Our club needs a new robot for the 150 g class: a vertical beater, meaning a spinning weapon that catches the other robot low and throws it up. Our drivers have nothing in this class, and the first event is close, so the first one built has to be fit to fight. We build one a year. Ready to fight it may weigh 150 g, with the weapon lock left out of the count. With that lock in, it has to fit a 150 x 130 x 90 mm start box whatever way the weapon points.

Fights last three minutes on a 7.4 V pack, so plan on 33 W with everything working. I want at least 4 J in the weapon, 0.9 m/s on the floor, and a hit on an opponent whose edge sits 5 mm up. The floor is indoors, with joints up to 2 mm high. It has to survive its own hits and falls from half a metre. Flipped over, it should still drive, though the weapon needn't run. The rules want a lock that holds the weapon while we switch on, one switch that cuts everything and can be reached from outside, and all motors stopped within a second of losing the radio. We charge the pack outside the robot, so it must come out fast between fights.

Keep parts and outside work under 150 euros; our own hours are free. We have a lathe, a small mill, a board router, TIG, a hardening oven, filament and resin printers and a vacuum former. Nearby firms do sheet cutting and bending, circuit boards, castings, moulding and nylon powder prints.

## Design

Axes: x runs rearward from the left front axle, y to the right from the middle, z up from the floor. Sizes are in mm.

**What a fight asks of 150 g**

The motors, pack and weapon controller weigh 45 g as bought, so about 105 g is left for weapon, frame, wheels and wiring. The worst load is the weapon's own hit. If the beater stops in 0.5 ms (my assumption), its two steel bars alone give 7.9e-6 kg m² x 1,144 rad/s / 0.036 m / 0.0005 s = about 500 N. I design for 550 N, anywhere along the striker. The arms add about a fifth to the bars' share and drag takes some speed off, so this load must be settled before new bearings are chosen. The whole robot then sees 550 / 0.15 = 3,700 m/s², which loads everything it carries.

**Decisions**

1. **One striker, not two.** At 1.1 m/s and 182 turns a second, a single striker advances 6 mm between passes. Two would advance 3 mm each and tend to skid. The price is a counterweight. It is 4 x 10 and starts 10.8 from the axis, so it stays 20 inside the striker's tip.

2. **The weapon motor sits inside the striker's circle.** The tip radius is 36, which fits the box with the striker up (40 + 36 = 76) or forward. A motor behind that circle would stand about 46 from the shaft. It would take the weapon controller's place on the right plate and need a belt about 45 longer. Instead the motor stands 23.5 from the shaft, beside the beater. Motor 11.4, pulley 3.4 and a gap of 1.9 fill the 16.7 between right arm and right plate. The 53 wide beater therefore sits 2.7 left of centre.

3. **A round belt, not a direct drive.** A motor built into the beater would take every hit. A 2 mm O-ring can slip instead. Pulleys of 13.6 and 7.3 cord radius give 1.86:1, so 2,750 rpm/V x 7.4 V becomes about 10,900 rpm.

4. **A beater that carries the hit in steel.** Two 1.2 arms are laser-cut from 42CrMo4. The milled striker (3.5 x 3) and counterweight lie in their notches and are TIG welded, then all is hardened. If one arm takes the whole hit at the striker's tip, its nose, 9.1 wide at 14 from the axis, sees 550 x 22 / (1.2 x 9.1² / 6) = about 730 MPa, which calls for hardened steel, with a yield of about 900. The striker is worse off: a hit in its middle gives 550 x 51.8 / 4 / (3.5 x 3² / 6) = about 1,360 MPa if the arms let its ends turn, and half that if they hold them. Its height and temper must be worked out before release. Printed ABS hubs hold the bearings in the arms' rings.

5. **A standing shaft that also ties the frame.** It is a 7075-T6 tube, 6 nominal with a 2.5 bore. A hit over the right bearing gives 550 x 16.9 x 64.1 / 81 = 7,360 N mm. On a section modulus of 20.1 mm³ that is 365 MPa, below a yield of about 460. The same shaft in steel would add about 9 g, which the class limit doesn't allow.

6. **Side plates of copper-clad FR4, 1.6 thick.** Aluminium of that thickness is about a third heavier. Carbon is lighter, but costs several times as much, and the 150 euros decide for FR4. A hit at the striker's left end puts about 475 N into the left plate, or 475 / (4.55 x 1.6) = 65 MPa on the shaft hole, against about 240 that the laminate bears edgewise. The webs between the windows are still to be calculated.

7. **Four wheels outside the plates, two of them driven.** Tyres of 36 diameter and axles at z 18 put the plates 3 off the floor and the striker 4. The tyres also carry the tail when the robot is upside down; its front then rests on the belt. The upper truss screws stand only 9.5 above the axles: at 12.5, the distance of the lower ones below, the tail would run just 0.25 off the floor. The right front axle stands 10.5 behind the left. The discs are hollow, which saves about 1.5 g each; solid ones would break the limit.

8. **One tray for most of the electrics.** Separate boxes would need more screws. The tray holds pack, control board, switch, fuse, sockets and left gearmotor, and ties the plates together. Its nearest corner clears the striker's circle by 2.7. An M3 x 20 side bolt holds it to the left plate and stands 15.9 outside.

**Torque on each axis**

- **Beater:** the motor gives 0.00347 N m/A x 4 A x 1.86 = 0.026 N m. Air drag is estimated at 0.013, and belt slip at speed at 0.037. The tail should lift at about 0.03, so the controller is limited to 4 A. A bearing of this size is rated at about 300 N static. A central hit puts 275 N on each; a hit at the striker's end exceeds the rating.
- **Rear wheels:** with less than half the weight on them, each tyre slips below 1.47 N / 4 x 0.8 x 0.018 m = 0.0053 N m. The N20 50:1 gearmotors are rated here at 0.02, with a peak of 0.05 at the 1 A limit.
- **Front wheels:** they idle on turned sleeves.

**Power, radio and stopping**

The 240 mAh pack holds 1.78 Wh; 33 W for 0.05 h takes 1.65. All motors at their limits draw 6.2 A, against an 8 A fuse, a 9 A plug and a 10.8 A pack. One 18 x 24 board carries radio and both drive bridges. When the radio signal goes, the board stops the wheels and cuts its own signal to the weapon controller, which then brakes the beater at its 4 A limit. The screw switch is turned with a key through a hole in the rear truss. An R-clip through the right plate enters one of twelve pockets in the large pulley and locks the weapon. The weapon motor's three short leads lie against the right plate, beside the beater; all other wiring stays behind the striker's circle. No cable crosses a joint.

**Making it, for one robot a year**

- **Plates:** drilled and routed as bare boards. The router sets the window corners at 1.1 radius or more.
- **Tray:** ABS, printed on its front wall so that the beads run from plate to plate, with supports.
- **Truss, motor holder, hatch, controller clamp, board strip:** ABS, each printed on a flat face. A mould can't pay for one set.
- **Hubs:** ABS, printed solid, with bearing seats bored afterwards.
- **Motor pulley, spacers, washers, axle cones:** ABS, printed solid with the axis upright.
- **Wheels:** ABS, printed on the outer face, with cells short enough to bridge. The front bores are reamed.
- **Shaft and axle sleeves:** turned.
- **Control board:** four layers, made and populated outside.
- **Bought:** motors, controller, pack, switch, fuse, plugs, bearings, fasteners, and O-rings as tyres and belt.

**Order of assembly**

1. Weld and harden the beater frame, press in the bearings, glue the hubs, balance it, and hang the belt on its pulley.
2. Cut the gearmotor shafts to 8 and the weapon motor's stud to 3.
3. Wire the tray on the bench. Screw the left gearmotor to the left plate, then the tray over it.
4. Fit weapon motor, controller, right gearmotor and holder to the right plate, then shaft, long spacer and beater.
5. Hook the motor pulley into the belt and screw it to the motor. Add the short spacer and close the left side.
6. Plug in, then fit truss, wheels, pack and hatch.

One screw frees the hatch. The pack follows once its main plug is parted and its balance plug is drawn from its slide. For belt or beater, the left side comes off, truss included, once the right rear wheel is off and the left shaft screw, the truss's two right screws, two tie screws and two plugs are undone. That wheel hides the upper truss screw; its own set screw is reached with the tyre rolled off.

**Check against the brief**

| Target | Verdict |
|---|---|
| 150 g | To be tested. The estimate lies at the limit, with about 1 g spare at best; the stronger bearings would put it about 7 g over |
| 150 x 130 x 90 box | Met: 129 x 117 x 76 at the worst weapon angles, lock in |
| 33 W for three minutes at 7.4 V | To be tested; 7% spare in a fresh pack |
| 4 J | To be tested. The bars alone hold 5.2 J at unloaded speed; drag takes some |
| 0.9 m/s | Met: 1.11 unloaded, over 1.04 at tyre slip |
| Edge 5 mm up | Met: the tip passes at 4.0 |
| 2 mm floor joints | Met: 3.0 under the plates |
| Own hits | Missed: any hit more than 2.4 from the striker's middle overloads a bearing (550 x (26.3 + 2.4) / 52.6 = 300 N); the striker's bending is open (decision 4), and the rest is to be tested. See below |
| Half-metre falls | To be tested |
| Driving upside down | To be tested. With the upper truss screws 3 lower than 12.5 above the axles, the tail clears the floor by 0.25 + 3 x cos 14° = 3.2, and the tape on the leads by 2.8, both over the 2 mm joints. The front slides on the belt, whose grip may hold the robot back or catch at a joint. The weapon must also be stopped and turned clear of the floor |
| Lock, outside switch | Met: the clip reaches 2.4 into its pocket, 2.0 after the beater's float; the switch, behind a 5 hole in the truss, breaks the plus lead to all drives |
| Stop on lost radio | To be tested. Against air drag alone, the weapon would keep nearly half its speed after a second, so its controller brakes it when the signal goes: at 4 A the bars need 7.9e-6 x 1,144 / 0.026 = 0.35 s, and the arms and motor bell add about a third. That leaves 1 - 0.35 x 4/3 = about 0.5 s for the board, and then the controller, to notice the loss |
| Quick pack change | To be tested. One screw, but both plugs must be freed and passed through the box's end |
| 150 euros | Not costed. FR4 plates, printed pieces, O-rings and stock motors serve it, but bought parts, control board and cut arms must be priced before ordering |

Weak spots: a hit at the striker's end puts 550 / (14.2 x 1.2) = 32 MPa on a printed hub, close to what ABS bears, and overloads that bearing. Both are wear parts, but each hub still needs one bigger bearing, rated for 1.5 x 550 = 825 N static, as is usual for shocks; a pair wouldn't share the hit evenly on a bending shaft. The arms' bores must widen and the counterweight move out to make room. At about 6 g each, against 1.8 now, the bearings add about 8 g. The limit has no room for the added grams, so they must be saved elsewhere. A side load can also close the 1.9 gap between arm and motor pulley; how large a load is to be calculated, and the arms stiffened if a hit can reach it. The aerial sits between two copper-clad plates, so radio range needs a trial.

The model that follows doesn't have these yet, and they hold up the release:

- stronger bearings, with their grams saved elsewhere
- a striker with the height and temper to bear a hit in its middle, any added grams saved likewise

design.py (build123d, millimetres) builds the pieces and their assembly, and ends with product, the parts list, where each made piece names the folder of its shop programs. Its other words: bodies: what moves as one, the first standing still; joins: how the copies of a body hold; joints: a tree, each at 0 in the pose drawn; loose: taken away before the rest moves; flexible: thin and springy; couples: gears, screws, belts and cables; rolls: how it runs on the floor; cables: drawn only; order: each copy with the way it comes from, and how far; show: about six seconds of the product at work; along: threaded on before the wire is fixed; in_place: wound, tied or threaded where it sits; yearly: how many are made in a year; spec: the ratings, loads, sizes and flows of such a product; turn: leaves its place by turning; drives: what moves each axis; tools: tool points with their payload. Part 1 of 2:

FILE: design.py
"""150 g combat robot with an asymmetric vertical beater. +x is rearward, x = 0 is the left front axle, -y is the robot's left."""
import math

from build123d import *

# Axes
WHEELBASE = 64
FRONT_X = {-1: 0, 1: 10.5}  # the right idler stands further back than the left
AXLE_Z = 18
SHAFT_X, SHAFT_Z = -11, 40
MOTOR_X, MOTOR_Z = 12, 35
BEATER_POSE = 12.5  # degrees that the striker hangs below level
PULLEY_POSE = -8  # degrees from level of the motor pulley's screws

# Screw holes
M16_CLEAR, M2_CLEAR, M3_CLEAR = 1.8, 2.2, 3.2
M2_PRINTED, M3_PRINTED = 2.3, 3.4
PILOT = 1.6  # for 2 mm thread-forming screws
LEAD_IN = 0.3
CUT_BREAK = 0.2  # on the ends of the motors' shafts, once they are cut to length
M2_NUT_FLATS, M2_NUT_T, NUT_PLAY = 4, 1.6, 0.2
NUT_SLOT = 4.05  # narrower than the nut's corners, however the print falls

# Side plates
HALF_GAP = 40.5
PLATE_T = 1.6
OUTSIDE = HALF_GAP + PLATE_T
NOSE_R = 11.5
CORNER_R = 2.5
TOE_X = -9.2
TRUSS_X = 77
TRUSS_Z, TRUSS_RISE = 16.5, 11  # the truss's middle, and its screws above and below that; a higher tail would catch on floor joints upside down
TRUSS_SCREWS = [(TRUSS_X, TRUSS_Z + TRUSS_RISE), (TRUSS_X, TRUSS_Z - TRUSS_RISE)]
SIDE_BOLT, SIDE_BOLT_L = (35.5, 8.3), 20
TRAY_SCREW = (40.2, 10.3)
TIE_SCREWS = [(32.6, 9.8), (39.6, 6.4)]  # hold the tray to the right plate
MOTOR_RELIEF_D = 4  # the opening that an outrunner 1404 needs under its shaft's turning end
# Windows as corners (x, z, radius)
HEEL_WINDOW = [(44, 7, 1.2), (56.5, 7, 1.5), (53.5, 14.2, 1.5), (44, 11, 1.2)]
BROW_CORNERS = [(-1, 31, 2), (-9.5, 28.2, 11), (-16.4, 29.2, 1.2), (-14.6, 24, 1.2)]
SILL_CORNERS = [(-4.5, 6.8, 1.1), (29, 6.8, 1.1), (29, 9.4, 1.1)]
TAIL_WINDOW = [(61.2, 30.5, 1.5), (61.2, 24.9, 1.2), (72, 24.9, 3), (77.3, 19, 1.2), (77.3, 23.5, 1.5), (73, 27.4, 1.5)]
LEFT_WINDOWS = [
    [*BROW_CORNERS, (-6.5, 22.2, 2), (-2, 23.6, 5), (5.8, 23.8, 2)],
    [(-13.4, 20.2, 1.5), (-10, 8.6, 1.5), (-4.5, 12.8, 1.2), (-5.5, 18, 1.2)],
    [*SILL_CORNERS, (6, 15.2, 3)],
    [(0.3, 45.7, 3), (0.9, 39.3, 2.2), (54.6, 24.5, 1.2), (54.6, 32.1, 1.5)],
    TAIL_WINDOW,
    [(9.5, 30.8, 1.5), (11.5, 21.5, 3), (31.5, 13.9, 5), (42.5, 13.9, 5), (54, 19, 1.3)],
    HEEL_WINDOW,
]
RIGHT_WINDOWS = [
    [*BROW_CORNERS, (5, 23.8, 2)],
    [(-13.6, 20.4, 1.5), (-10.3, 8.2, 1.5), (4.5, 16.3, 1.2), (4, 20.4, 1.2)],
    [*SILL_CORNERS, (16, 13.2, 4), (6.5, 13.2, 3)],
    [(20.2, 41.5, 1.5), (23, 30.2, 1.5), (33, 30.2, 2), (37.2, 33.6, 2), (38, 37.1, 1.5)],
    [(40.7, 36.4, 1.5), (41, 23.5, 2), (54, 16.8, 1.5), (54, 29, 3), (52.6, 33.5, 1.5)],
    TAIL_WINDOW,
    HEEL_WINDOW,
]

# Rear truss
TRUSS_T = 1.6
TRUSS_SET_BACK = 1.5  # from the screws to the web
TRUSS_RIM = 1.9  # from the screws to the top and bottom edges
TRUSS_BEVEL = 1  # keeps the rear edge off the floor when the robot runs upside down
TRUSS_BOSS_L = 6
KEY_HOLE_D = 5  # for the switch's key
JAW_W, JAW_T, JAW_L, JAW_PLAY = 8.6, 1.4, 3, 0.1  # two jaws take the switch and the tray's floor between them
TRUSS_TOP_WINDOW = [(1.1, 2.6, 0.8), (28, 10.9, 0.6), (1.1, 10.9, 1.5)]  # (y, height above the truss's middle, radius)
TRUSS_SIDE_WINDOW = [(8.5, -2.4, 1), (36.5, -8.1, 1), (36.5, 8.1, 1), (8.5, 2.4, 1)]

# Beater; the striker lies toward -x of the arm
BEATER_LEFT = -29.2
BEATER_W = 53
BEATER_RIGHT = BEATER_LEFT + BEATER_W
ARM_T = 1.2
RING_R = 9.7
NOSE_L, NOSE_ROOT, NOSE_TIP = 32.5, 12, 5
TAIL_L, TAIL_TIP = 10.8, 12.2
TAIL_LEAVES = 58  # degrees round the ring at which the tail's edges leave it
ARM_BLEND = 5
HORN_L, HORN_R, NOTCH_PLAY = 1, 0.6, 0.1  # each bar lies in a notch of both arms, whose horns carry the weld beads
STRIKER_T, STRIKER_H, STRIKER_R = 3.5, 3, 2
WEIGHT_T, WEIGHT_H, WEIGHT_R = 4, 10, 2.5  # balances the striker and the noses
TIP_R = NOSE_L + STRIKER_T
RING_BORE = 14.4
GLUE_GAP = 0.1
LUG_ANGLES = (180, 42, -42)
LUG_W, LUG_REACH = 4, 8.3

# Hubs, bearings (MR126ZZ on the left, MF126ZZ on the right) and shaft
SHAFT_D = 6
JOURNAL_D, WAIST_D, WAIST_RAMP = 5.96, 5.86, 1  # the right bearing passes freely over the waist
SPIGOT_HOLE, SPIGOT_D, SHOULDER_BREAK = 4.6, 4.55, 0.15  # each end stands in its plate and cone washer
BEARING_D, BEARING_W = 12, 4
BEARING_FLANGE_D, BEARING_FLANGE_T = 13.6, 0.8
SEAT_D = 11.92
FLANGE_ROOM_D = 14
SHOULDER_BORE = 10.4
FLANGE_D, FLANGE_T = 19.2, 1.8
LEFT_HUB_L = 5.2
RIGHT_SPIGOT_L = 2.2
LEFT_BEARING_Y = BEATER_LEFT - FLANGE_T
RIGHT_BEARING_Y = BEATER_RIGHT - RIGHT_SPIGOT_L
SHAFT_THREAD_L, SHAFT_BORE = 9.5, 2.5  # a tube whose bore takes the M3 tap
JOURNALS = (15, 20)  # lengths from the left and the right shoulder
LEFT_FLOAT, RIGHT_FLOAT = 0.4, 0.1  # the beater's end float lies away from the motor's pulley
SHORT_SPACER_L = HALF_GAP + LEFT_BEARING_Y - LEFT_FLOAT
LONG_SPACER_L = HALF_GAP - RIGHT_BEARING_Y - BEARING_W - RIGHT_FLOAT
SPACER_D, SPACER_BORE = 8, 6.2
SPACER_FOOT_D, SPACER_FOOT_T, SPACER_CONE_L = 13.6, 1, 3
WASHER_D, WASHER_TOP_D, WASHER_BASE_T, WASHER_BORE = 12.4, 6.4, 0.8, 4.8
WASHER_STEPS, WASHER_RISE = 8, 0.3
WASHER_H = WASHER_BASE_T + WASHER_STEPS * WASHER_RISE
SPIGOT_L = PLATE_T + WASHER_H  # the screw is drawn tight on the spigot, so the plastic carries no preload

# Belt drive; the pitch radii are those of the cord's middle
CORD = 2
BELT_Y = 27.4
BIG_PITCH_R, BIG_RIM_R, BIG_PULLEY_W = 13.6, 13.7, 4.2
BIG_RIM_BEVEL = 0.5  # on the edge that passes the motor's bell
BIG_POCKET_FROM, BIG_POCKET_TO, BIG_POCKET_DEPTH = 8, 11.4, 3  # a ring of pockets in its outer face, which take the weapon lock
BIG_POCKETS, BIG_POCKET_RIB = 12, 1.2
SMALL_PITCH_R, SMALL_RIM_R, SMALL_PULLEY_W = 7.3, 7.2, 3.4  # leaves 1.9 to the beater's right arm
BELT_RATIO = BIG_PITCH_R / SMALL_PITCH_R
GROOVE_BITE = 0.05  # the stretched cord flattens on the flanks

# Weapon motor, outrunner 1404
BELL_D, MOTOR_H = 18.2, 11.4
BELL_SEAM_Z, BELL_SEAM = 8.9, 0.3  # between the magnet ring and the cap
BASE_D, BASE_T = 15.7, 2.5
STATOR_D, STATOR_L = 14, 4
MOTOR_HOLES_R, BELL_HOLES_R = 4.5, 2.5  # M2
MOTOR_STUD_D, MOTOR_STUD_SOLD = 1.5, 5
MOTOR_STUD_L = 3  # as cut: it ends inside the pulley, clear of the beater's right arm
AIR_HOLES_R, AIR_HOLE_D = 4.4, 2.2
PULLEY_HEAD_D, PULLEY_HEAD_H = 3.5, 1.3
MOTOR_SCREWS = [(MOTOR_X + MOTOR_HOLES_R * i, MOTOR_Z + MOTOR_HOLES_R * k) for i, k in ((1, 0), (0, 1), (-1, 0), (0, -1))]

# Wheels
TYRE_PITCH_R = AXLE_Z - CORD / 2
DISC_R, DISC_T = 16.9, 4
WHEEL_FACE = 49.6
TYRE_Y = WHEEL_FACE - DISC_T / 2
DISC_EDGE = 0.4
CELL_COUNT, CELL_RIB, CELL_SKIN, CELL_R = 10, 0.9, 0.6, 15.2  # closed cells between the disc's two faces
FRONT_CELLS_FROM, REAR_CELLS_FROM = 5, 4
FRONT_HUB_D, REAR_HUB_D = 8, 13
REAR_WHEEL_L = 5.4
FRONT_WHEEL_L = 7.2
RECESS_D, RECESS_DEPTH = 7.5, 2
WHEEL_BORE = 4.8
PUSH_HOLE_D = 2  # in the floor of the rear wheel's bore
SLEEVE_D, SLEEVE_BORE, SLEEVE_L = 4.72, 3.1, 5.7
AXLE_CONE_D, AXLE_CONE_TOP_D, AXLE_CONE_H = 9.5, 8, 2.8

# N20 gearmotors and their sleeves
N20_W, N20_H, N20_GEARS, N20_CAN = 12, 10, 9, 15
N20_SHAFT_D, N20_FLAT, N20_SHAFT_SOLD = 3, 2.5, 10
N20_SHAFT_L = 8  # as cut, from the gearbox's face: it sets the rear wheel in line with the front one
FLAT_R = N20_FLAT - N20_SHAFT_D / 2
N20_BOSS_D, N20_BOSS_H = 4, 0.8
N20_HOLES, N20_TAGS, N20_TAG_L = 9, 8, 2.5
D_BORE_PLAY = 0.15
D_BORE_FLOOR = WHEEL_FACE - HALF_GAP - N20_SHAFT_L  # stops on the shaft's end, 0.8 clear of the gearbox screws
SET_SCREW_L, SET_SCREW_Z, SET_NUT_R = 6, 3, 3
GEARBOX_SCREWS = [(WHEELBASE + side * N20_HOLES / 2, AXLE_Z) for side in (-1, 1)]
HOLDER_W, HOLDER_H, HOLDER_L = 16, 13.6, 20
HOLDER_PLAY = 0.3
RELIEF_WALL, RELIEF_COLLAR = 0.9, 2  # the sleeve bears on the motor at its two ends only
EAR_R, EAR_L, EAR_RISE = 2.1, 9.6, 8.8
EARS = [(side * (EAR_R - HOLDER_W / 2), side * EAR_RISE) for side in (1, -1)]
HOLDER_SCREWS = [(WHEELBASE + x, AXLE_Z + z) for x, z in EARS]

# Battery, tray and hatch
PACK_W, PACK_L, PACK_H = 17, 34, 13
PACK_X, PACK_FLOOR = 36.8, 11.6
WALL, FRONT_WALL, THIN_WALL, PACK_PLAY = 1, 1.2, 0.9, 0.5
BOX_FRONT = PACK_X - PACK_W / 2 - PACK_PLAY - FRONT_WALL
BOX_REAR = PACK_X + PACK_W / 2 + PACK_PLAY + WALL
BOX_TOP = PACK_FLOOR + PACK_H + PACK_PLAY + WALL
BOX_END = 0.5
PACK_RIGHT = BOX_END - WALL - PACK_PLAY
PACK_LEFT = PACK_RIGHT - PACK_L
DECK_X = 50.2  # where the roof begins to fall toward the motor's sleeve
LEAD_WINDOW_W, LEAD_WINDOW_H = 11, 7.5  # the pack's two plugs pass through it
LUG_L = HALF_GAP + PACK_LEFT - PACK_PLAY
LUG_FLOOR, LUG_FRONT, LUG_REAR = 4.5, 31.3, 42.4
BOLT_FLATS, BOLT_HEAD_H, BOLT_SEAT = 5.5, 2, 2.5  # the side bolt's head is sunk in a hexagon pocket
STOP_RIB_XS = (32, 41.6)  # the pack's left end bears on them
HATCH_SCREW, HATCH_T, HATCH_EAR_D = (BOX_REAR + 2.6, -22), 1.2, 8
INSERT_D, INSERT_L, INSERT_BOSS_D = 3, 3, 6.4  # M2 heat-set insert
TAB_YS, TAB_W, TAB_PLAY, SILL_H = (-28, -7), 7, 0.2, 1.6  # the hatch's front edge hangs in two slots
SKIRT_FLOOR = PACK_FLOOR - HATCH_T - TAB_PLAY - SILL_H

# The tray's floor lies under the wiring; with the front wall and a rib it ties the battery box to the right plate
FLOOR_TOP = PACK_FLOOR + THIN_WALL
FLOOR_REAR = TRUSS_X + TRUSS_SET_BACK - 0.2
TIE_END, TIE_WALL_H, TIE_BOSS_R = 32, 4.5, 2.1
TIE_RIB_DROP = 5
TIE_FLANGE_W, TIE_FLANGE_L = 5, 22  # the roof runs out along the top of that wall
FLOOR_CORNERS = [(BOX_FRONT, BOX_END), (BOX_REAR - WALL, BOX_END), (BOX_REAR - WALL, -21.5), (65, -21.5), (68, -8), (FLOOR_REAR, -8), (FLOOR_REAR, 8),
                 (61, 8), (55, 14), (55, 22), (43, TIE_END), (BOX_FRONT, TIE_END)]

# Control board, its rails and the strip that holds it
BOARD_W, BOARD_L, BOARD_T, BOARD_R = 18, 24, 1.2, 1
BOARD_X, BOARD_Y, BOARD_Z = 37.1, -19, 28
BOARD_TOP = BOARD_Z + BOARD_T
BOARD_PLAY, LEDGE = 0.2, 0.6
PAD_PITCH, PAD_ROWS, PAD_COUNT, PAD_FIRST, PAD_HOLE = 2.54, 15.24, 8, 10, 1
RAMP_L, RAMP_W = 7, 4
LIP_L, LIP_T = 1.4, 1  # the board's left end slips under them
POST_W = 8.4
STRIP_X, STRIP_Y, STRIP_ANGLE = 32, -2.2, -48
STRIP_L, STRIP_W, STRIP_T = 12.5, 4.4, 1.4
KEEL_FROM, KEEL_TO, KEEL_W, KEEL_H = 2.4, 8.4, 2.4, 1.4
POST_HOLE_L = 4.3
AERIAL_PADS, AERIAL_HOLE = [(-3, -10), (-4.8, -10)], 0.6  # core and braid
AERIAL_X, AERIAL_D = 37.5, 0.8  # the board grips its lead in a notch of the cross ledge
POST_TOP = BOARD_TOP + KEEL_H

# Weapon controller and its clamp
ESC_X, ESC_Z, ESC_SLOPE = 37.5, 18.3, 32
ESC_L, ESC_W, ESC_BOARD_T, ESC_BACK, ESC_FRONT = 30, 12, 1, 1.2, 1.5
FOAM_L, FOAM_W, FOAM_T = 20, 10, 1.8  # 2.5 mm tape as squeezed
CLAMP_ALONG, CLAMP_SPAN, CLAMP_R, CLAMP_T = -6.2, 17.6, 2.3, 2
CLAMP_GAP = FOAM_T + ESC_BACK + ESC_BOARD_T + ESC_FRONT

# Screw switch, fuse, plugs and the tape round the control board's leads
SEAT_PLAY, SEAT_LIP = 0.2, 1.2
SWITCH_W, SWITCH_T, SWITCH_SINK = 12.7, 6.35, 3
SWITCH_X, SWITCH_Z = FLOOR_REAR - SWITCH_W / 2, FLOOR_TOP + SWITCH_T / 2
SWITCH_TAG_X, SWITCH_TAG_Y, SWITCH_TAG_L = -4, 3, 2.5
FUSE_X, FUSE_Z, FUSE_D, FUSE_L, SADDLE_L = 60, 20.4, 2.8, 7.1, 2.4
POWER_X, POWER_Y, POWER_RISE = 44.2, 15, 1  # where the battery's plug meets its socket
POWER_PLUG = (6.4, 3.6, 6.5, 2)  # wide, high, length of each half, poles
LINK_X, LINK_Y = 52.5, -2  # where the weapon controller's plug meets its socket
LINK_PLUG = (7.2, 4, 6, 3)
POWER_Z, LINK_Z = FLOOR_TOP + POWER_RISE + POWER_PLUG[1] / 2, FLOOR_TOP + LINK_PLUG[1] / 2
PLUG_NOSE, CHEEK_H, GLUE_LINE = 3, 2.4, 0.1
XH_W, XH_L, XH_H, XH_PITCH = 9.8, 7.5, 4.2, 2.5  # balance plug, JST XH
XH_X, XH_Y, XH_Z = BOX_FRONT + FRONT_WALL + SEAT_PLAY + XH_W / 2, TIE_END - FRONT_WALL - XH_L, FLOOR_TOP + XH_H / 2
SHIM_T, ZH_L, ZH_W, ZH_H, ZH_PITCH, ZH_PROUD = 0.8, 4.5, 4.6, 3.6, 1.5, 2  # JST ZH socket on each gearmotor's back
SHIM_Z = -N20_GEARS - N20_CAN - 1
ZH_Z = SHIM_Z - SHIM_T - ZH_H / 2
WRAP_X, WRAP_Y, WRAP_Z, WRAP_L, WRAP_W, WRAP_H, WRAP_PITCH = 59, -9, 32.4, 10, 7, 4.2, 1.5
FLAG_L, FLAG_W, FLAG_T, FLAG_DROOP, FLAG_SKEW = 5, 6, 0.4, 58, 3.5

# Weapon lock: an R-clip. Its straight leg passes through the right plate into a pocket of the pulley, its wavy leg snaps over the brow window's edge
LOCK_R, LOCK_HOLE, LOCK_PULL = 9, 1.7, 20  # below the shaft
LOCK_D, LOCK_EYE, LOCK_BEND_R = 1.6, 7, 3.4
LOCK_OUT, LOCK_IN, LOCK_WAVE = 17, 14.2, 4.4  # along it, from the plate's middle
LOCK_NECK, LOCK_BULGE = 1, 4.2  # across it, to the corners of the wave

UP = (Align.CENTER, Align.CENTER, Align.MIN)
DOWN = (Align.CENTER, Align.CENTER, Align.MAX)


def facing_left(x, y, z, turn=0):
    """A place whose own z points to the robot's left, and whose own y points up."""
    return Location((x, y, z), (90, 0, turn))


def facing_right(x, y, z, turn=0):
    return Location((x, y, z), (-90, 0, -turn))


def facing_out(side, x, y, z):
    """The same place on the left (side -1) or the right (side 1), its own z pointing outward."""
    return facing_right(x, y, z) if side > 0 else facing_left(x, -y, z)


def facing_in(side, x, y, z):
    return facing_left(x, y, z) if side > 0 else facing_right(x, -y, z)


def on_controller(along, across):
    """(x, z) of a point on the sloping weapon controller."""
    a = math.radians(ESC_SLOPE)
    return ESC_X + along * math.cos(a) + across * math.sin(a), ESC_Z - along * math.sin(a) + across * math.cos(a)


CLAMP_SCREWS = [on_controller(CLAMP_ALONG, side * CLAMP_SPAN / 2) for side in (1, -1)]


def pad(row, number):
    """(x, y) on the control board of a pad of its front (-1) or rear (1) row."""
    return row * PAD_ROWS / 2, PAD_FIRST - (number - 1) * PAD_PITCH


def rounded(corners):
    """A polygon with a radius of its own at each corner (x, y, radius)."""
    points = [c[:2] for c in corners]
    clockwise = sum(a[0] * b[1] - b[0] * a[1] for a, b in zip(points, points[1:] + points[:1])) < 0
    with BuildSketch(mode=Mode.PRIVATE) as shape:
        Polygon(*(points[::-1] if clockwise else points), align=None)
        for x, y, radius in corners:
            fillet(shape.vertices().sort_by_distance((x, y, 0))[0], radius)
    return shape.sketch


def wrapped(circles):
    """The closed line of tangents and arcs round circles (x, y, radius), listed anticlockwise."""
    normals = [math.atan2(b[1] - a[1], b[0] - a[0]) - math.acos((a[2] - b[2]) / math.dist(a[:2], b[:2])) for a, b in zip(circles, circles[1:] + circles[:1])]
    on = lambda c, angle: (c[0] + c[2] * math.cos(angle), c[1] + c[2] * math.sin(angle))
    edges = []
    for k, circle in enumerate(circles):
        start, end = normals[k - 1], normals[k]
        edges.append(Edge.make_three_point_arc(on(circle, start), on(circle, start + (end - start) % math.tau / 2), on(circle, end)))
        edges.append(Edge.make_line(on(circle, end), on(circles[(k + 1) % len(circles)], end)))
    return Wire(edges)


def cord_groove(pitch_r, rim_r, z):
    """Corners (r, z) of a 90 degree groove with a flat root, in which the cord's middle lies at pitch_r."""
    apex, root = pitch_r - (CORD / 2 - GROOVE_BITE) * math.sqrt(2), pitch_r - CORD / 2
    return [(rim_r, z - rim_r + apex), (root, z - root + apex), (root, z + root - apex), (rim_r, z + rim_r - apex)]


def half_section(*points):
    """The face to revolve about z, from its corners (r, z)."""
    with BuildSketch(Plane.XZ, mode=Mode.PRIVATE) as section:
        Polygon(*points, align=None)
    return section.sketch


# ---------------------------------------------------------------- frame

SHARED_HOLES = [(SHAFT_X, SHAFT_Z, SPIGOT_HOLE), (WHEELBASE, AXLE_Z, N20_BOSS_D + 0.2),
                *((*p, M16_CLEAR) for p in GEARBOX_SCREWS), *((*p, M2_CLEAR) for p in TRUSS_SCREWS + HOLDER_SCREWS)]
LEFT_HOLES = [*SHARED_HOLES, (FRONT_X[-1], AXLE_Z, M3_CLEAR), (*SIDE_BOLT, M3_CLEAR), (*TRAY_SCREW, M2_CLEAR)]
RIGHT_HOLES = [*SHARED_HOLES, (FRONT_X[1], AXLE_Z, M3_CLEAR), (MOTOR_X, MOTOR_Z, MOTOR_RELIEF_D), (SHAFT_X, SHAFT_Z - LOCK_R, LOCK_HOLE),
               *((*p, M2_CLEAR) for p in MOTOR_SCREWS + CLAMP_SCREWS + TIE_SCREWS)]


def side_plate(windows, holes):
    top, bottom = TRUSS_SCREWS
    outline = wrapped([(SHAFT_X, SHAFT_Z, NOSE_R), (TOE_X, bottom[1], CORNER_R), (*bottom, CORNER_R), (*top, CORNER_R)])
    cut_outs = [rounded(window) for window in windows]
    with BuildPart() as plate:
        with BuildSketch():
            add(Face(outline))
            add(cut_outs, mode=Mode.SUBTRACT)
        extrude(amount=PLATE_T)
        for x, z, d in holes:
            with Locations((x, z, PLATE_T)):
                Hole(d / 2)
    return plate.part


def make_left_plate():
    return side_plate(LEFT_WINDOWS, LEFT_HOLES)


def make_right_plate():
    return side_plate(RIGHT_WINDOWS, RIGHT_HOLES)


def make_rear_truss():
    """Lies on its back: x runs across the robot, y up, z forward."""
    height, edge = TRUSS_T + TRUSS_SET_BACK, TRUSS_RISE + TRUSS_RIM
    windows = [rounded([(i * y, k * z, r) for y, z, r in TRUSS_TOP_WINDOW]) for i in (1, -1) for k in (1, -1)]
    windows += [rounded([(i * y, z, r) for y, z, r in TRUSS_SIDE_WINDOW]) for i in (1, -1)]
    jaws, jaw_pitch = (0, PACK_FLOOR + (THIN_WALL + SWITCH_T) / 2 - TRUSS_Z), THIN_WALL + SWITCH_T + 2 * JAW_PLAY + JAW_T
    with BuildPart() as truss:
        with BuildSketch():
            Rectangle(2 * HALF_GAP, 2 * edge)
            add(windows, mode=Mode.SUBTRACT)
            with Locations(jaws):
                Rectangle(JAW_W, jaw_pitch + JAW_T)
            with Locations((0, SWITCH_Z - TRUSS_Z)):
                Circle(KEY_HOLE_D / 2, mode=Mode.SUBTRACT)
        extrude(amount=TRUSS_T)
        with Locations((*jaws, TRUSS_T)):
            with GridLocations(0, jaw_pitch, 1, 2):
                Box(JAW_W, JAW_T, JAW_L, align=UP)
        chamfer(truss.edges().group_by(Axis.Z)[-1], LEAD_IN)
        with BuildSketch(Plane.YZ.offset(-HALF_GAP), Plane.YZ.offset(HALF_GAP - TRUSS_BOSS_L)):
            with Locations((TRUSS_RISE, height), (-TRUSS_RISE, height)):
                Circle(CORNER_R)
                Rectangle(2 * TRUSS_RIM, height, align=(Align.CENTER, Align.MAX))
                Circle(PILOT / 2, mode=Mode.SUBTRACT)
        extrude(amount=TRUSS_BOSS_L)
        chamfer(truss.edges().filter_by(Axis.X).group_by(Axis.Z)[0].sort_by(SortBy.LENGTH)[-2:], TRUSS_BEVEL)
    return truss.part


def motor_sleeve():
    """Square sleeve for an N20 gearmotor (12 x 10), with two screw ears; it runs from y = 0 along +y."""
    with BuildPart(mode=Mode.PRIVATE) as sleeve:
        with BuildSketch(Plane.XZ):
            Rectangle(HOLDER_W, HOLDER_H)
        extrude(amount=-HOLDER_L)
        with BuildSketch(Plane.XZ):
            with Locations(*EARS):
                Circle(EAR_R)
            with Locations(*[(x, z / 2) for x, z in EARS]):
                Rectangle(2 * EAR_R, EAR_RISE)
        extrude(amount=-EAR_L)
        with BuildSketch(Plane.XZ):
            Rectangle(N20_W + HOLDER_PLAY, N20_H + HOLDER_PLAY)
            with Locations(*EARS):
                Circle(PILOT / 2)
        extrude(amount=-HOLDER_L, mode=Mode.SUBTRACT)
        with BuildPart(mode=Mode.SUBTRACT) as relief:
            with Locations((0, HOLDER_L / 2, 0)):
                Box(HOLDER_W - 2 * RELIEF_WALL, HOLDER_L - 2 * RELIEF_COLLAR, HOLDER_H - 2 * RELIEF_WALL)
            chamfer(relief.edges().filter_by(Axis.Y, reverse=True), WALL)
        chamfer(sleeve.faces().sort_by(Axis.Y)[0].inner_wires().sort_by(SortBy.LENGTH)[-1].edges(), LEAD_IN)
    return sleeve.part


def make_motor_holder():
    sleeve = motor_sleeve()
    with BuildPart() as holder:
        mirror(sleeve, Plane.XZ)
    return holder.part


def make_chassis_tray():
    """Battery box, board rails, left motor sleeve, floor and tie to the right plate in one print, in the robot's own axes."""
    sleeve = motor_sleeve()
    wall, end = Plane.XZ.offset(HALF_GAP), Plane.XZ.offset(-BOX_END)
    length = BOX_END + HALF_GAP
    sleeve_front, sleeve_top = WHEELBASE - HOLDER_W / 2, AXLE_Z + HOLDER_H / 2
    seat_left, seat_right = BOARD_Y - BOARD_L / 2 - BOARD_PLAY, BOARD_Y + BOARD_L / 2 + BOARD_PLAY
    rail_w, rail_rear = BOARD_X - BOARD_W / 2 + LEDGE - BOX_FRONT, BOARD_X + BOARD_W / 2 - LEDGE
    lip_top = BOARD_TOP + BOARD_PLAY + LIP_T
    (foot_x, foot_z), (heel_x, heel_z) = TIE_SCREWS
    foot = Face(wrapped([(foot_x, foot_z, TIE_BOSS_R), (heel_x, heel_z, TIE_BOSS_R)]))
    with BuildPart() as tray:
        # battery box, open below
        with BuildSketch(wall):
            with Locations((BOX_FRONT, PACK_FLOOR)):
                Rectangle(BOX_REAR - BOX_FRONT, BOX_TOP - PACK_FLOOR, align=Align.MIN)
            with Locations((BOX_FRONT + FRONT_WALL, PACK_FLOOR)):
                Rectangle(PACK_W + 2 * PACK_PLAY, PACK_H + PACK_PLAY, align=Align.MIN, mode=Mode.SUBTRACT)
            with Locations((BOX_FRONT, SKIRT_FLOOR)):
                Rectangle(FRONT_WALL, PACK_FLOOR - SKIRT_FLOOR, align=Align.MIN)
            with Locations((BOX_REAR, BOX_TOP - WALL)):
                Rectangle(rail_rear + rail_w - BOX_REAR, WALL, align=Align.MIN)
        extrude(amount=-length)
        with Locations(*[(BOX_FRONT + FRONT_WALL / 2, y, PACK_FLOOR - HATCH_T / 2) for y in TAB_YS]):
            Box(FRONT_WALL, TAB_W + 4 * TAB_PLAY, HATCH_T + 2 * TAB_PLAY, mode=Mode.SUBTRACT)
        # its end wall, with the window for the pack's leads, open below so that they rise with the pack
        with BuildSketch(end):
            with Locations((BOX_FRONT, PACK_FLOOR)):
                Rectangle(BOX_REAR - BOX_FRONT, BOX_TOP - PACK_FLOOR, align=Align.MIN)
            with Locations((PACK_X, FLOOR_TOP)):
                RectangleRounded(LEAD_WINDOW_W, 2 * LEAD_WINDOW_H, 1, mode=Mode.SUBTRACT)
        extrude(amount=WALL)
        # wall on the plate, and deck between box and sleeve
        with BuildSketch(wall):
            Polygon((BOX_FRONT, BOX_TOP), (BOX_FRONT, SKIRT_FLOOR), (LUG_FRONT, LUG_FLOOR), (LUG_REAR, LUG_FLOOR), (sleeve_front, AXLE_Z - HOLDER_H / 2),
                    (sleeve_front, sleeve_top), (DECK_X, BOX_TOP), align=None)
        extrude(amount=-WALL)
        with BuildSketch(wall):
            Polygon((BOX_REAR, BOX_TOP), (BOX_REAR, BOX_TOP - WALL), (DECK_X, BOX_TOP - WALL), (sleeve_front, sleeve_top - WALL),
                    (sleeve_front, sleeve_top), (DECK_X, BOX_TOP), align=None)
        extrude(amount=-HOLDER_L)
        with Locations((WHEELBASE, -HALF_GAP, AXLE_Z)):
            add(sleeve)
        # lug for the side bolt and the screw beside it, and two ribs above it that stop the pack
        with BuildSketch(wall):
            with Locations((LUG_FRONT, LUG_FLOOR)):
                Rectangle(LUG_REAR - LUG_FRONT, FLOOR_TOP - LUG_FLOOR, align=Align.MIN)
            with Locations(*[(x, FLOOR_TOP) for x in STOP_RIB_XS]):
                Rectangle(THIN_WALL, BOX_TOP - FLOOR_TOP, align=(Align.CENTER, Align.MIN))
        extrude(amount=-LUG_L)
        with BuildSketch(wall):
            with Locations(SIDE_BOLT):
                Circle(M3_PRINTED / 2)
            with Locations(TRAY_SCREW):
                Circle(PILOT / 2)
        extrude(amount=-LUG_L, mode=Mode.SUBTRACT)
        with BuildSketch(wall.offset(-BOLT_SEAT)):
            with Locations(SIDE_BOLT):
                RegularPolygon((BOLT_FLATS + NUT_PLAY) / 2, 6, major_radius=False)
        extrude(amount=BOLT_SEAT - LUG_L, mode=Mode.SUBTRACT)
        # two rails, two ramps with lips, a cross ledge, and the board's seat in them
        with Locations((BOX_FRONT, seat_left, BOX_TOP), (rail_rear, seat_left, BOX_TOP)):
            Box(rail_w, seat_right - seat_left, BOARD_TOP - BOX_TOP, align=Align.MIN)
        for x in (BOX_FRONT, rail_rear + rail_w - RAMP_W):
            with BuildSketch(Plane.YZ.offset(x)):
                Polygon((seat_left - WALL - RAMP_L, BOX_TOP), (seat_left + LIP_L, BOX_TOP), (seat_left + LIP_L, lip_top), (seat_left - WALL, lip_top), align=None)
            extrude(amount=RAMP_W)
        with Locations((BOX_FRONT, seat_right - WALL, BOX_TOP)):
            Box(rail_rear + rail_w - BOX_FRONT, WALL, BOARD_Z - BOX_TOP, align=Align.MIN)
        with Locations((BOARD_X, BOARD_Y, BOARD_Z)):
            Box(BOARD_W + 2 * BOARD_PLAY, BOARD_L + 2 * BOARD_PLAY, BOARD_T + BOARD_PLAY, align=UP, mode=Mode.SUBTRACT)
        with Locations((AERIAL_X, seat_right - WALL / 2, BOARD_Z)):
            Box(AERIAL_D, WALL, AERIAL_D, align=DOWN, mode=Mode.SUBTRACT)
        # post for the strip, grooved for its keel; the screw's hole is blind, so that the roof shields the pack
        with Locations((BOX_FRONT, seat_right, BOX_TOP)):
            Box(POST_W, BOX_END - seat_right, POST_TOP - BOX_TOP, align=Align.MIN)
        with Locations(Location((STRIP_X, STRIP_Y, POST_TOP), (0, 0, STRIP_ANGLE))):
            Cylinder(PILOT / 2, POST_HOLE_L, align=DOWN, mode=Mode.SUBTRACT)
            with Locations((KEEL_FROM - BOARD_PLAY, 0, 0)):
                Box(POST_W, KEEL_W + 2 * BOARD_PLAY, KEEL_H, align=(Align.MIN, Align.CENTER, Align.MAX), mode=Mode.SUBTRACT)
        # floor, and the boss for the hatch's insert
        with BuildSketch(Plane.XY.offset(PACK_FLOOR)):
            Polygon(*FLOOR_CORNERS, align=None)
        extrude(amount=THIN_WALL)
        with Locations((*HATCH_SCREW, PACK_FLOOR)):
            Cylinder(INSERT_BOSS_D / 2, INSERT_L + WALL, align=UP)
            Cylinder(INSERT_D / 2, INSERT_L + WALL, align=UP, mode=Mode.SUBTRACT)
        # tie: the front wall runs on as a guard for the leads, and a rib under the floor leads to the foot on the right plate
        with BuildSketch(Plane.YZ.offset(BOX_FRONT)):
            Polygon((BOX_END, PACK_FLOOR), (TIE_END, PACK_FLOOR), (TIE_END, FLOOR_TOP + TIE_WALL_H), (BOX_END, BOX_TOP), align=None)
        extrude(amount=FRONT_WALL)
        with BuildSketch(Plane((BOX_FRONT, BOX_END, BOX_TOP), (1, 0, 0), (0, BOX_TOP - FLOOR_TOP - TIE_WALL_H, TIE_END - BOX_END))):
            Polygon((0, 0), (TIE_FLANGE_W, 0), (FRONT_WALL, TIE_FLANGE_L), (0, TIE_FLANGE_L), align=None)
        extrude(amount=-WALL)
        with BuildSketch(Plane.YZ.offset(heel_x - FRONT_WALL / 2)):
            Polygon((BOX_END, PACK_FLOOR), (BOX_END + TIE_RIB_DROP, PACK_FLOOR - TIE_RIB_DROP / 2), (TIE_END, heel_z - WALL), (TIE_END, PACK_FLOOR), align=None)
        extrude(amount=FRONT_WALL)
        with BuildSketch(Plane.XZ.offset(-TIE_END)):
            Polygon((BOX_FRONT, FLOOR_TOP + TIE_WALL_H), (BOX_FRONT, PACK_FLOOR), (foot_x, foot_z), (heel_x, heel_z),
                    (heel_x + TIE_BOSS_R, heel_z), (heel_x + TIE_BOSS_R, FLOOR_TOP), align=None)
        extrude(amount=FRONT_WALL)
        with BuildSketch(Plane.XZ.offset(-HALF_GAP)):
            add(foot)
        extrude(amount=HALF_GAP - TIE_END + FRONT_WALL)
        with BuildSketch(Plane.XZ.offset(-HALF_GAP)):
            with Locations(*TIE_SCREWS):
                Circle(PILOT / 2)
        extrude(amount=HALF_GAP - TIE_END - WALL, mode=Mode.SUBTRACT)
        # the switch slides in from behind under two lips, up to a stop, and the truss shuts it in
        with BuildSketch(Plane.YZ.offset(FLOOR_REAR)):
            with Locations((0, FLOOR_TOP)):
                Rectangle(SWITCH_W + 2 * (SEAT_PLAY + WALL), SWITCH_T + SEAT_PLAY + WALL, align=(Align.CENTER, Align.MIN))
                Rectangle(SWITCH_W + 2 * SEAT_PLAY, SWITCH_T + SEAT_PLAY, align=(Align.CENTER, Align.MIN), mode=Mode.SUBTRACT)
                Rectangle(SWITCH_W - 2 * SEAT_LIP, 2 * SWITCH_T, align=(Align.CENTER, Align.MIN), mode=Mode.SUBTRACT)
        extrude(amount=-2 * SWITCH_W / 3)
        with Locations((FLOOR_REAR - SWITCH_W, 0, FLOOR_TOP)):
            Box(FRONT_WALL, SWITCH_W / 2, CHEEK_H, align=(Align.MAX, Align.CENTER, Align.MIN))
        # seats for the two sockets, a saddle for the fuse, and a slide that parks the balance plug
        for x, y, z, (wide, high, long, _) in ((POWER_X, POWER_Y, POWER_Z, POWER_PLUG), (LINK_X, LINK_Y, LINK_Z, LINK_PLUG)):
            with BuildSketch(Plane.XZ.offset(-y)):
                with Locations((x, FLOOR_TOP)):
                    Rectangle(wide + 2 * (GLUE_LINE + THIN_WALL), z - high / 2 + CHEEK_H - FLOOR_TOP, align=(Align.CENTER, Align.MIN))
                with Locations((x, z)):
                    Rectangle(wide + 2 * GLUE_LINE, high, mode=Mode.SUBTRACT)
            extrude(amount=long)
        with BuildSketch(Plane.YZ.offset(FUSE_X)):
            with Locations((SWITCH_TAG_Y, FUSE_Z)):
                Rectangle(FUSE_D + 2 * THIN_WALL, FUSE_Z - FLOOR_TOP, align=(Align.CENTER, Align.MAX))
                Circle((FUSE_D + GLUE_LINE) / 2, mode=Mode.SUBTRACT)
        extrude(amount=SADDLE_L / 2, both=True)
        with BuildSketch(Plane.XZ.offset(FRONT_WALL - TIE_END)):
            with Locations((XH_X, FLOOR_TOP)):
                Rectangle(XH_W + 2 * (SEAT_PLAY + THIN_WALL), XH_H + SEAT_PLAY + THIN_WALL, align=(Align.CENTER, Align.MIN))
                Rectangle(XH_W + 2 * SEAT_PLAY, XH_H + SEAT_PLAY, align=(Align.CENTER, Align.MIN), mode=Mode.SUBTRACT)
                Rectangle(XH_W - 2 * SEAT_LIP, 2 * XH_H, align=(Align.CENTER, Align.MIN), mode=Mode.SUBTRACT)
        extrude(amount=XH_L / 2)
    return tray.part


def make_battery_hatch():
    """Closes the battery box from below: two tabs in front, and an ear for one screw behind"""
    front, left = BOX_FRONT + FRONT_WALL + TAB_PLAY, PACK_LEFT - PACK_PLAY + TAB_PLAY
    with BuildPart() as hatch:
        with BuildSketch():
            with Locations((front, left)):
                Rectangle(BOX_REAR - front, BOX_END - TAB_PLAY - left, align=Align.MIN)
            with Locations(*[(BOX_FRONT, y) for y in TAB_YS]):
                Rectangle(front - BOX_FRONT, TAB_W, align=(Align.MIN, Align.CENTER))
            with Locations(HATCH_SCREW):
                Circle(HATCH_EAR_D / 2)
                Circle(M2_PRINTED / 2, mode=Mode.SUBTRACT)
        extrude(amount=HATCH_T)
    return hatch.part


def make_controller_clamp():
    """A bridge on two legs; z = 0 is the side plate."""
    with BuildPart() as clamp:
        with BuildSketch(Plane.XY.offset(CLAMP_GAP)):
            SlotCenterToCenter(CLAMP_SPAN, 2 * CLAMP_R, rotation=90)
        extrude(amount=CLAMP_T)
        with GridLocations(0, CLAMP_SPAN, 1, 2):
            Cylinder(CLAMP_R, CLAMP_GAP, align=UP)
            Hole(PILOT / 2)
    return clamp.part


def make_board_strip():
    with BuildPart() as strip:
        with BuildSketch():
            with Locations((STRIP_L / 2, 0)):
                RectangleRounded(STRIP_L + STRIP_W, STRIP_W, 1.2)
            Circle(M2_PRINTED / 2, mode=Mode.SUBTRACT)
        extrude(amount=STRIP_T)
        with Locations((KEEL_FROM, 0, 0)):  # the keel lies in the post's groove and on the board
            Box(KEEL_TO - KEEL_FROM, KEEL_W, KEEL_H, align=(Align.MIN, Align.CENTER, Align.MAX))
    return strip.part


def make_control_board():
    with BuildPart() as board:
        with BuildSketch():
            RectangleRounded(BOARD_W, BOARD_L, BOARD_R)
            with Locations(*[pad(row, n + 1) for row in (-1, 1) for n in range(PAD_COUNT)]):
                Circle(PAD_HOLE / 2, mode=Mode.SUBTRACT)
            with Locations(*AERIAL_PADS):
                Circle(AERIAL_HOLE / 2, mode=Mode.SUBTRACT)
        extrude(amount=BOARD_T)
    return board.part


# ---------------------------------------------------------------- weapon

def keyed_circle(grow):
    """The hubs' spigot with its three lugs; the arms' bore is the same, grown by the glue gap."""
    radius = RING_BORE / 2 - GLUE_GAP + grow
    with BuildSketch(mode=Mode.PRIVATE) as shape:
        Circle(radius)
        with Locations(*[Rotation(0, 0, angle) for angle in LUG_ANGLES]):
            with Locations((LUG_REACH - 2, 0)):
                RectangleRounded(4 + 2 * grow, LUG_W + 2 * grow, 1 + grow)
    return shape.sketch


def make_beater_arm():
    bore = keyed_circle(GLUE_GAP)
    nose, tail = -NOSE_L - HORN_L, TAIL_L + HORN_L
    with BuildPart() as arm:
        with BuildSketch() as outline:
            Circle(RING_R)
            Polygon((0, NOSE_ROOT / 2), (nose, NOSE_TIP / 2), (nose, -NOSE_TIP / 2), (0, -NOSE_ROOT / 2), align=None)
            fillet(outline.vertices().filter_by_position(Axis.X, -RING_R, -1), ARM_BLEND)
            tangent = (RING_R * math.cos(math.radians(TAIL_LEAVES)), RING_R * math.sin(math.radians(TAIL_LEAVES)))
            Polygon((tangent[0], -tangent[1]), (tail, -TAIL_TIP / 2), (tail, TAIL_TIP / 2), tangent, align=None)
            ends = outline.vertices().group_by(Axis.X)
            fillet(ends[0] + ends[-1], HORN_R)
            for x, high in ((nose, STRIKER_H), (tail, WEIGHT_H)):
                with Locations((x, 0)):
                    Rectangle(2 * HORN_L, high + NOTCH_PLAY, mode=Mode.SUBTRACT)
            add(bore, mode=Mode.SUBTRACT)
        extrude(amount=ARM_T)
    return arm.part


def cross_bar(thick, high, radius):
    """A bar along y, whose face x = 0 lies in the notches of both arms, flush with them; its outer corners are rounded."""
    with BuildPart() as bar:
        with BuildSketch() as plan:
            Rectangle(thick, BEATER_W, align=(Align.MIN, Align.CENTER))
            fillet(plan.vertices().group_by(Axis.X)[-1], radius)
        extrude(amount=high / 2, both=True)
    return bar.part


def make_striker():
    return cross_bar(STRIKER_T, STRIKER_H, STRIKER_R)


def make_counterweight():
    return cross_bar(WEIGHT_T, WEIGHT_H, WEIGHT_R)


def make_left_hub():
    """z = 0 is the flange's outer face, flush with the bearing (MR126: 12 x 4); its shoulder takes the thrust to the left."""
    spigot, seat, rim = keyed_circle(0), SEAT_D / 2, FLANGE_D / 2
    ledge = seat - 0.3
    room = half_section((0, 0), (seat + LEAD_IN, 0), (seat, LEAD_IN), (seat, BEARING_W), (ledge, BEARING_W),
                        (SHOULDER_BORE / 2, BEARING_W + ledge - SHOULDER_BORE / 2), (SHOULDER_BORE / 2, LEFT_HUB_L), (0, LEFT_HUB_L))
    with BuildPart() as hub:
        Cylinder(rim, FLANGE_T, align=UP)
        chamfer(hub.edges().sort_by(Axis.Z)[0], 0.4)
        extrude(spigot, amount=LEFT_HUB_L, dir=(0, 0, 1))
        revolve(room, Axis.Z, mode=Mode.SUBTRACT)
    return hub.part


def make_pulley_hub():
    """z = 0 is the spigot's end, flush with the bearing (MF126: 12 x 4, flange 13.6 x 0.8), whose flange takes the thrust to the right."""
    spigot, seat = keyed_circle(0), SEAT_D / 2
    middle = BELT_Y - RIGHT_BEARING_Y
    near, far = middle - BIG_PULLEY_W / 2, middle + BIG_PULLEY_W / 2
    wheel = half_section((0, RIGHT_SPIGOT_L), (RING_R - 0.5, RIGHT_SPIGOT_L), (RING_R - 0.5, near), (BIG_RIM_R, near),
                         *cord_groove(BIG_PITCH_R, BIG_RIM_R, middle), (BIG_RIM_R, far - BIG_RIM_BEVEL), (BIG_RIM_R - BIG_RIM_BEVEL, far), (0, far))
    step = BEARING_W - BEARING_FLANGE_T
    room = half_section((0, 0), (seat, 0), (seat, step - LEAD_IN), (seat + LEAD_IN, step), (FLANGE_ROOM_D / 2, step), (FLANGE_ROOM_D / 2, far), (0, far))
    with BuildPart() as hub:
        revolve(wheel, Axis.Z)
        extrude(spigot, amount=RIGHT_SPIGOT_L, dir=(0, 0, 1))
        revolve(room, Axis.Z, mode=Mode.SUBTRACT)
        with BuildSketch(Plane.XY.offset(far)):
            Circle(BIG_POCKET_TO)
            Circle(BIG_POCKET_FROM, mode=Mode.SUBTRACT)
            with PolarLocations(BIG_POCKET_TO, BIG_POCKETS):
                Rectangle(BIG_POCKET_TO, BIG_POCKET_RIB, mode=Mode.SUBTRACT)
        extrude(amount=-BIG_POCKET_DEPTH, mode=Mode.SUBTRACT)
    return hub.part


def make_motor_pulley():
    """z = 0 lies on the motor's bell (propeller seat: 1.5 stud, two M2 at 5); two holes let its air through."""
    middle = HALF_GAP - MOTOR_H - BELT_Y
    section = half_section((0, 0), (SMALL_RIM_R, 0), *cord_groove(SMALL_PITCH_R, SMALL_RIM_R, middle), (SMALL_RIM_R, SMALL_PULLEY_W), (0, SMALL_PULLEY_W))
    with BuildPart() as pulley:
        revolve(section, Axis.Z)
        with Locations((0, 0, SMALL_PULLEY_W)):
            Hole(MOTOR_STUD_D / 2 + 0.1)
            with PolarLocations(BELL_HOLES_R, 2):
                Hole(M2_PRINTED / 2)
            with PolarLocations(AIR_HOLES_R, 2, 90):
                Hole(AIR_HOLE_D / 2)
        with BuildSketch(Plane.XY.offset(SMALL_PULLEY_W)):  # sinks the screws' heads
            SlotCenterToCenter(2 * BELL_HOLES_R, PULLEY_HEAD_D + 0.4)
        extrude(amount=-PULLEY_HEAD_H, mode=Mode.SUBTRACT)
    return pulley.part

def make_weapon_shaft():
    """z = 0 is its left shoulder; the journals take MR126 and MF126 bearings."""
    spigot, journal, length = SPIGOT_D / 2, JOURNAL_D / 2, 2 * HALF_GAP
    left, right = ([(SHAFT_BORE / 2, -SPIGOT_L), (spigot - LEAD_IN, -SPIGOT_L), (spigot, LEAD_IN - SPIGOT_L), (spigot, 0), (journal - SHOULDER_BREAK, 0),
                    (journal, SHOULDER_BREAK), (journal, long), (WAIST_D / 2, long + WAIST_RAMP)] for long in JOURNALS)
    section = half_section(*left, *[(r, length - z) for r, z in reversed(right)])
    with BuildPart() as shaft:
        revolve(section, Axis.Z)
        for end in (Plane.XY.offset(-SPIGOT_L), Plane.XY.offset(length + SPIGOT_L).rotated((180, 0, 0))):
            with Locations(end):
                Cylinder(1.5, SHAFT_THREAD_L, align=UP, mode=Mode.SUBTRACT)  # M3
    return shaft.part


def spacer(length):
    """A tube on a cone foot, which stands on the side plate; its end touches the bearing's inner ring only."""
    bore = SPACER_BORE / 2
    section = half_section((bore + LEAD_IN, 0), (SPACER_FOOT_D / 2, 0), (SPACER_FOOT_D / 2, SPACER_FOOT_T), (SPACER_D / 2, SPACER_FOOT_T + SPACER_CONE_L),
                           (SPACER_D / 2, length), (bore, length), (bore, LEAD_IN))
    with BuildPart() as tube:
        revolve(section, Axis.Z)
    return tube.part


def make_short_spacer():
    return spacer(SHORT_SPACER_L)


def make_long_spacer():
    return spacer(LONG_SPACER_L)


def make_cone_washer():
    with BuildPart() as washer:
        Cylinder(WASHER_D / 2, WASHER_BASE_T, align=UP)
        for step in range(1, WASHER_STEPS + 1):
            Cylinder((WASHER_D - (WASHER_D - WASHER_TOP_D) * step / WASHER_STEPS) / 2, WASHER_BASE_T + step * WASHER_RISE, align=UP)
        Hole(WASHER_BORE / 2)
    return washer.part


# ---------------------------------------------------------------- wheels

def wheel_blank(hub_d, length):
    """Grooved disc with its hub; z = 0 is the outer face."""
    return half_section((0, 0), (DISC_R - DISC_EDGE, 0), (DISC_R, DISC_EDGE), *cord_groove(TYRE_PITCH_R, DISC_R, DISC_T / 2), (DISC_R, DISC_T - DISC_EDGE),
                        (DISC_R - DISC_EDGE, DISC_T), (hub_d / 2 + 1, DISC_T), (hub_d / 2, DISC_T + 1), (hub_d / 2, length), (0, length))


def wheel_cells(inner_r, *blocks):
    """The cells between a disc's faces, each short enough to be bridged; blocks (wide, long) stay solid from the axis along +y"""
    with BuildSketch(Plane.XY.offset(CELL_SKIN), mode=Mode.PRIVATE) as cells:
        Circle(CELL_R)
        Circle(inner_r, mode=Mode.SUBTRACT)
        with PolarLocations(0, CELL_COUNT, 90):
            Rectangle(DISC_R, CELL_RIB, align=(Align.MIN, Align.CENTER), mode=Mode.SUBTRACT)
        for block in blocks:
            Rectangle(*block, align=(Align.CENTER, Align.MIN), mode=Mode.SUBTRACT)
    return cells.sketch


def make_front_wheel():
    section, cells = wheel_blank(FRONT_HUB_D, FRONT_WHEEL_L), wheel_cells(FRONT_CELLS_FROM)
    with BuildPart() as wheel:
        revolve(section, Axis.Z)
        Cylinder(RECESS_D / 2, RECESS_DEPTH, align=UP, mode=Mode.SUBTRACT)
        Hole(WHEEL_BORE / 2)
        chamfer(wheel.edges().group_by(Axis.Z)[-1].sort_by(SortBy.RADIUS)[0], LEAD_IN)
        extrude(cells, amount=DISC_T - 2 * CELL_SKIN, dir=(0, 0, 1), mode=Mode.SUBTRACT)
    return wheel.part


def make_rear_wheel():
    """Its blind D bore slides on the 3 mm shaft of an N20 gearmotor up to its floor; a set screw in a captive nut bears on the flat."""
    section, bore = wheel_blank(REAR_HUB_D, REAR_WHEEL_L), (N20_SHAFT_D + D_BORE_PLAY) / 2
    cells = wheel_cells(REAR_CELLS_FROM, (M2_PRINTED + 2 * CELL_RIB, DISC_R), (NUT_SLOT + 4 * CELL_RIB, REAR_HUB_D / 2))
    with BuildPart() as wheel:
        revolve(section, Axis.Z)
        with BuildSketch(Plane.XY.offset(D_BORE_FLOOR)):
            Circle(bore)
            with Locations((0, FLAT_R + D_BORE_PLAY / 2)):
                Rectangle(2 * bore, bore, align=(Align.CENTER, Align.MIN), mode=Mode.SUBTRACT)
        extrude(amount=REAR_WHEEL_L, mode=Mode.SUBTRACT)
        chamfer(wheel.faces().sort_by(Axis.Z)[-1].inner_wires()[0].edges(), LEAD_IN)
        Hole(PUSH_HOLE_D / 2)
        # the screw's hole, which runs out to the tyre's groove for its key, and the nut's slot
        radial = Plane(facing_right(0, 0, SET_SCREW_Z))
        with BuildSketch(radial):
            Circle(M2_PRINTED / 2)
        extrude(amount=DISC_R, mode=Mode.SUBTRACT)
        with Locations((0, REAR_HUB_D / 2, SET_SCREW_Z)):
            Box(M2_PRINTED, DISC_R, REAR_WHEEL_L, align=(Align.CENTER, Align.MIN, Align.MIN), mode=Mode.SUBTRACT)
        with BuildSketch(radial.offset(SET_NUT_R - NUT_PLAY)):
            RegularPolygon(NUT_SLOT / 2, 6, major_radius=False, rotation=30)
            Rectangle(NUT_SLOT, REAR_WHEEL_L, align=(Align.CENTER, Align.MAX))
        extrude(amount=M2_NUT_T + NUT_PLAY, mode=Mode.SUBTRACT)
        extrude(cells, amount=DISC_T - 2 * CELL_SKIN, dir=(0, 0, 1), mode=Mode.SUBTRACT)
    return wheel.part


def make_axle_sleeve():
    """The front wheel runs on it"""
    with BuildPart() as sleeve:
        Cylinder(SLEEVE_D / 2, SLEEVE_L, align=UP)
        chamfer(sleeve.edges().sort_by(Axis.Z)[-1], LEAD_IN)
        Hole(SLEEVE_BORE / 2)
    return sleeve.part


def make_axle_cone():
    bore = M3_PRINTED / 2
    section = half_section((bore, 0), (AXLE_CONE_D / 2, 0), (AXLE_CONE_D / 2, WASHER_BASE_T), (AXLE_CONE_TOP_D / 2, AXLE_CONE_H), (bore, AXLE_CONE_H))
    with BuildPart() as cone:
        revolve(section, Axis.Z)
    return cone.part


# ---------------------------------------------------------------- bought parts

def make_tyre():
    with BuildPart() as tyre:
        Torus(TYRE_PITCH_R, CORD / 2)
    return tyre.part


def make_belt():
    path = wrapped([(SHAFT_X, SHAFT_Z, BIG_PITCH_R), (MOTOR_X, MOTOR_Z, SMALL_PITCH_R)])
    with BuildPart() as belt:
        with BuildSketch(Plane(origin=path @ 0, z_dir=path % 0)):
            Circle(CORD / 2)
        sweep(path=path)
    return belt.part


def make_weapon_lock():
    """The straight leg runs along x, and the plate's web lies in the bulge at x = 0"""
    with BuildPart() as clip:
        with BuildLine() as wire:
            FilletPolyline((LOCK_IN, 0), (-LOCK_OUT, 0), (-LOCK_OUT, LOCK_EYE), (LOCK_EYE - LOCK_OUT - LOCK_D, LOCK_EYE), (-LOCK_WAVE, LOCK_NECK),
                           (0, LOCK_BULGE), (LOCK_WAVE, LOCK_NECK), (2 * LOCK_WAVE, LOCK_BULGE), radius=LOCK_BEND_R)
        with BuildSketch(Plane.YZ.offset(LOCK_IN)):
            Circle(LOCK_D / 2)
        sweep(path=wire.line)
    return clip.part


def make_bearing_inner_ring():
    with BuildPart() as ring:
        Cylinder(3.9, BEARING_W, align=UP)
        Hole(SHAFT_D / 2)
    return ring.part


def make_bearing_outer_ring():
    with BuildPart() as ring:
        Cylinder(BEARING_D / 2, BEARING_W, align=UP)
        chamfer(ring.edges().filter_by(GeomType.CIRCLE), 0.15)
        with Locations((0, 0, 0), (0, 0, BEARING_W)):
            Cylinder(5.2, 0.7, mode=Mode.SUBTRACT)  # the shields lie below the faces
        Hole(3.94)
    return ring.part


def make_flanged_inner_ring():
    return make_bearing_inner_ring()


def make_flanged_outer_ring():
    plain = make_bearing_outer_ring()
    with BuildPart() as ring:
        add(plain)
        with BuildSketch(Plane.XY.offset(BEARING_W)):
            Circle(BEARING_FLANGE_D / 2)
            Circle(BEARING_D / 2 - 0.5, mode=Mode.SUBTRACT)
        extrude(amount=-BEARING_FLANGE_T)
    return ring.part


def make_motor_base():
    with BuildPart() as base:
        with BuildSketch():
            Circle(BASE_D / 2)
            with PolarLocations(BASE_D / 2, 4, 45):
                Circle(2, mode=Mode.SUBTRACT)
        extrude(amount=BASE_T)
        Cylinder(2.8, MOTOR_H - 3, align=UP)  # bearing tube
        with PolarLocations(MOTOR_HOLES_R, 4):
            Hole(1)
        Hole(1.45)
    return base.part


def make_motor_windings():
    with BuildPart() as stator:
        with Locations((0, 0, (BASE_T + MOTOR_H - 2.5) / 2)):
            Cylinder(STATOR_D / 2, STATOR_L)
            Cylinder(STATOR_D / 2 - 1, STATOR_L + 1.2)  # coil ends
            Hole(2.8)
            with PolarLocations(STATOR_D / 2 - 1, 9):
                Box(4, 0.6, MOTOR_H, mode=Mode.SUBTRACT)
    return stator.part


def make_motor_bell():
    skirt = BASE_T + 0.5
    with BuildPart() as bell:
        with Locations((0, 0, skirt)):
            Cylinder(BELL_D / 2, MOTOR_H - skirt, align=UP)
        chamfer(bell.edges().sort_by(Axis.Z)[-1], 0.6)
        with BuildSketch(Plane.XY.offset(BELL_SEAM_Z)):
            Circle(BELL_D)
            Circle(BELL_D / 2 - BELL_SEAM, mode=Mode.SUBTRACT)
        extrude(amount=-BELL_SEAM, mode=Mode.SUBTRACT)
        Cylinder(STATOR_D / 2 + 0.25, MOTOR_H - 2.5, align=UP, mode=Mode.SUBTRACT)
        with PolarLocations(BELL_HOLES_R, 2):
            Hole(1)
        with PolarLocations(5.3, 6, 30):
            Hole(1.5)  # air
        with Locations((0, 0, 0.5)):
            Cylinder(1.4, MOTOR_H - 1, align=UP)
        with Locations((0, 0, MOTOR_H)):
            Cylinder(MOTOR_STUD_D / 2, MOTOR_STUD_L, align=UP)
        chamfer(bell.edges().sort_by(Axis.Z)[-1], CUT_BREAK)
    return bell.part
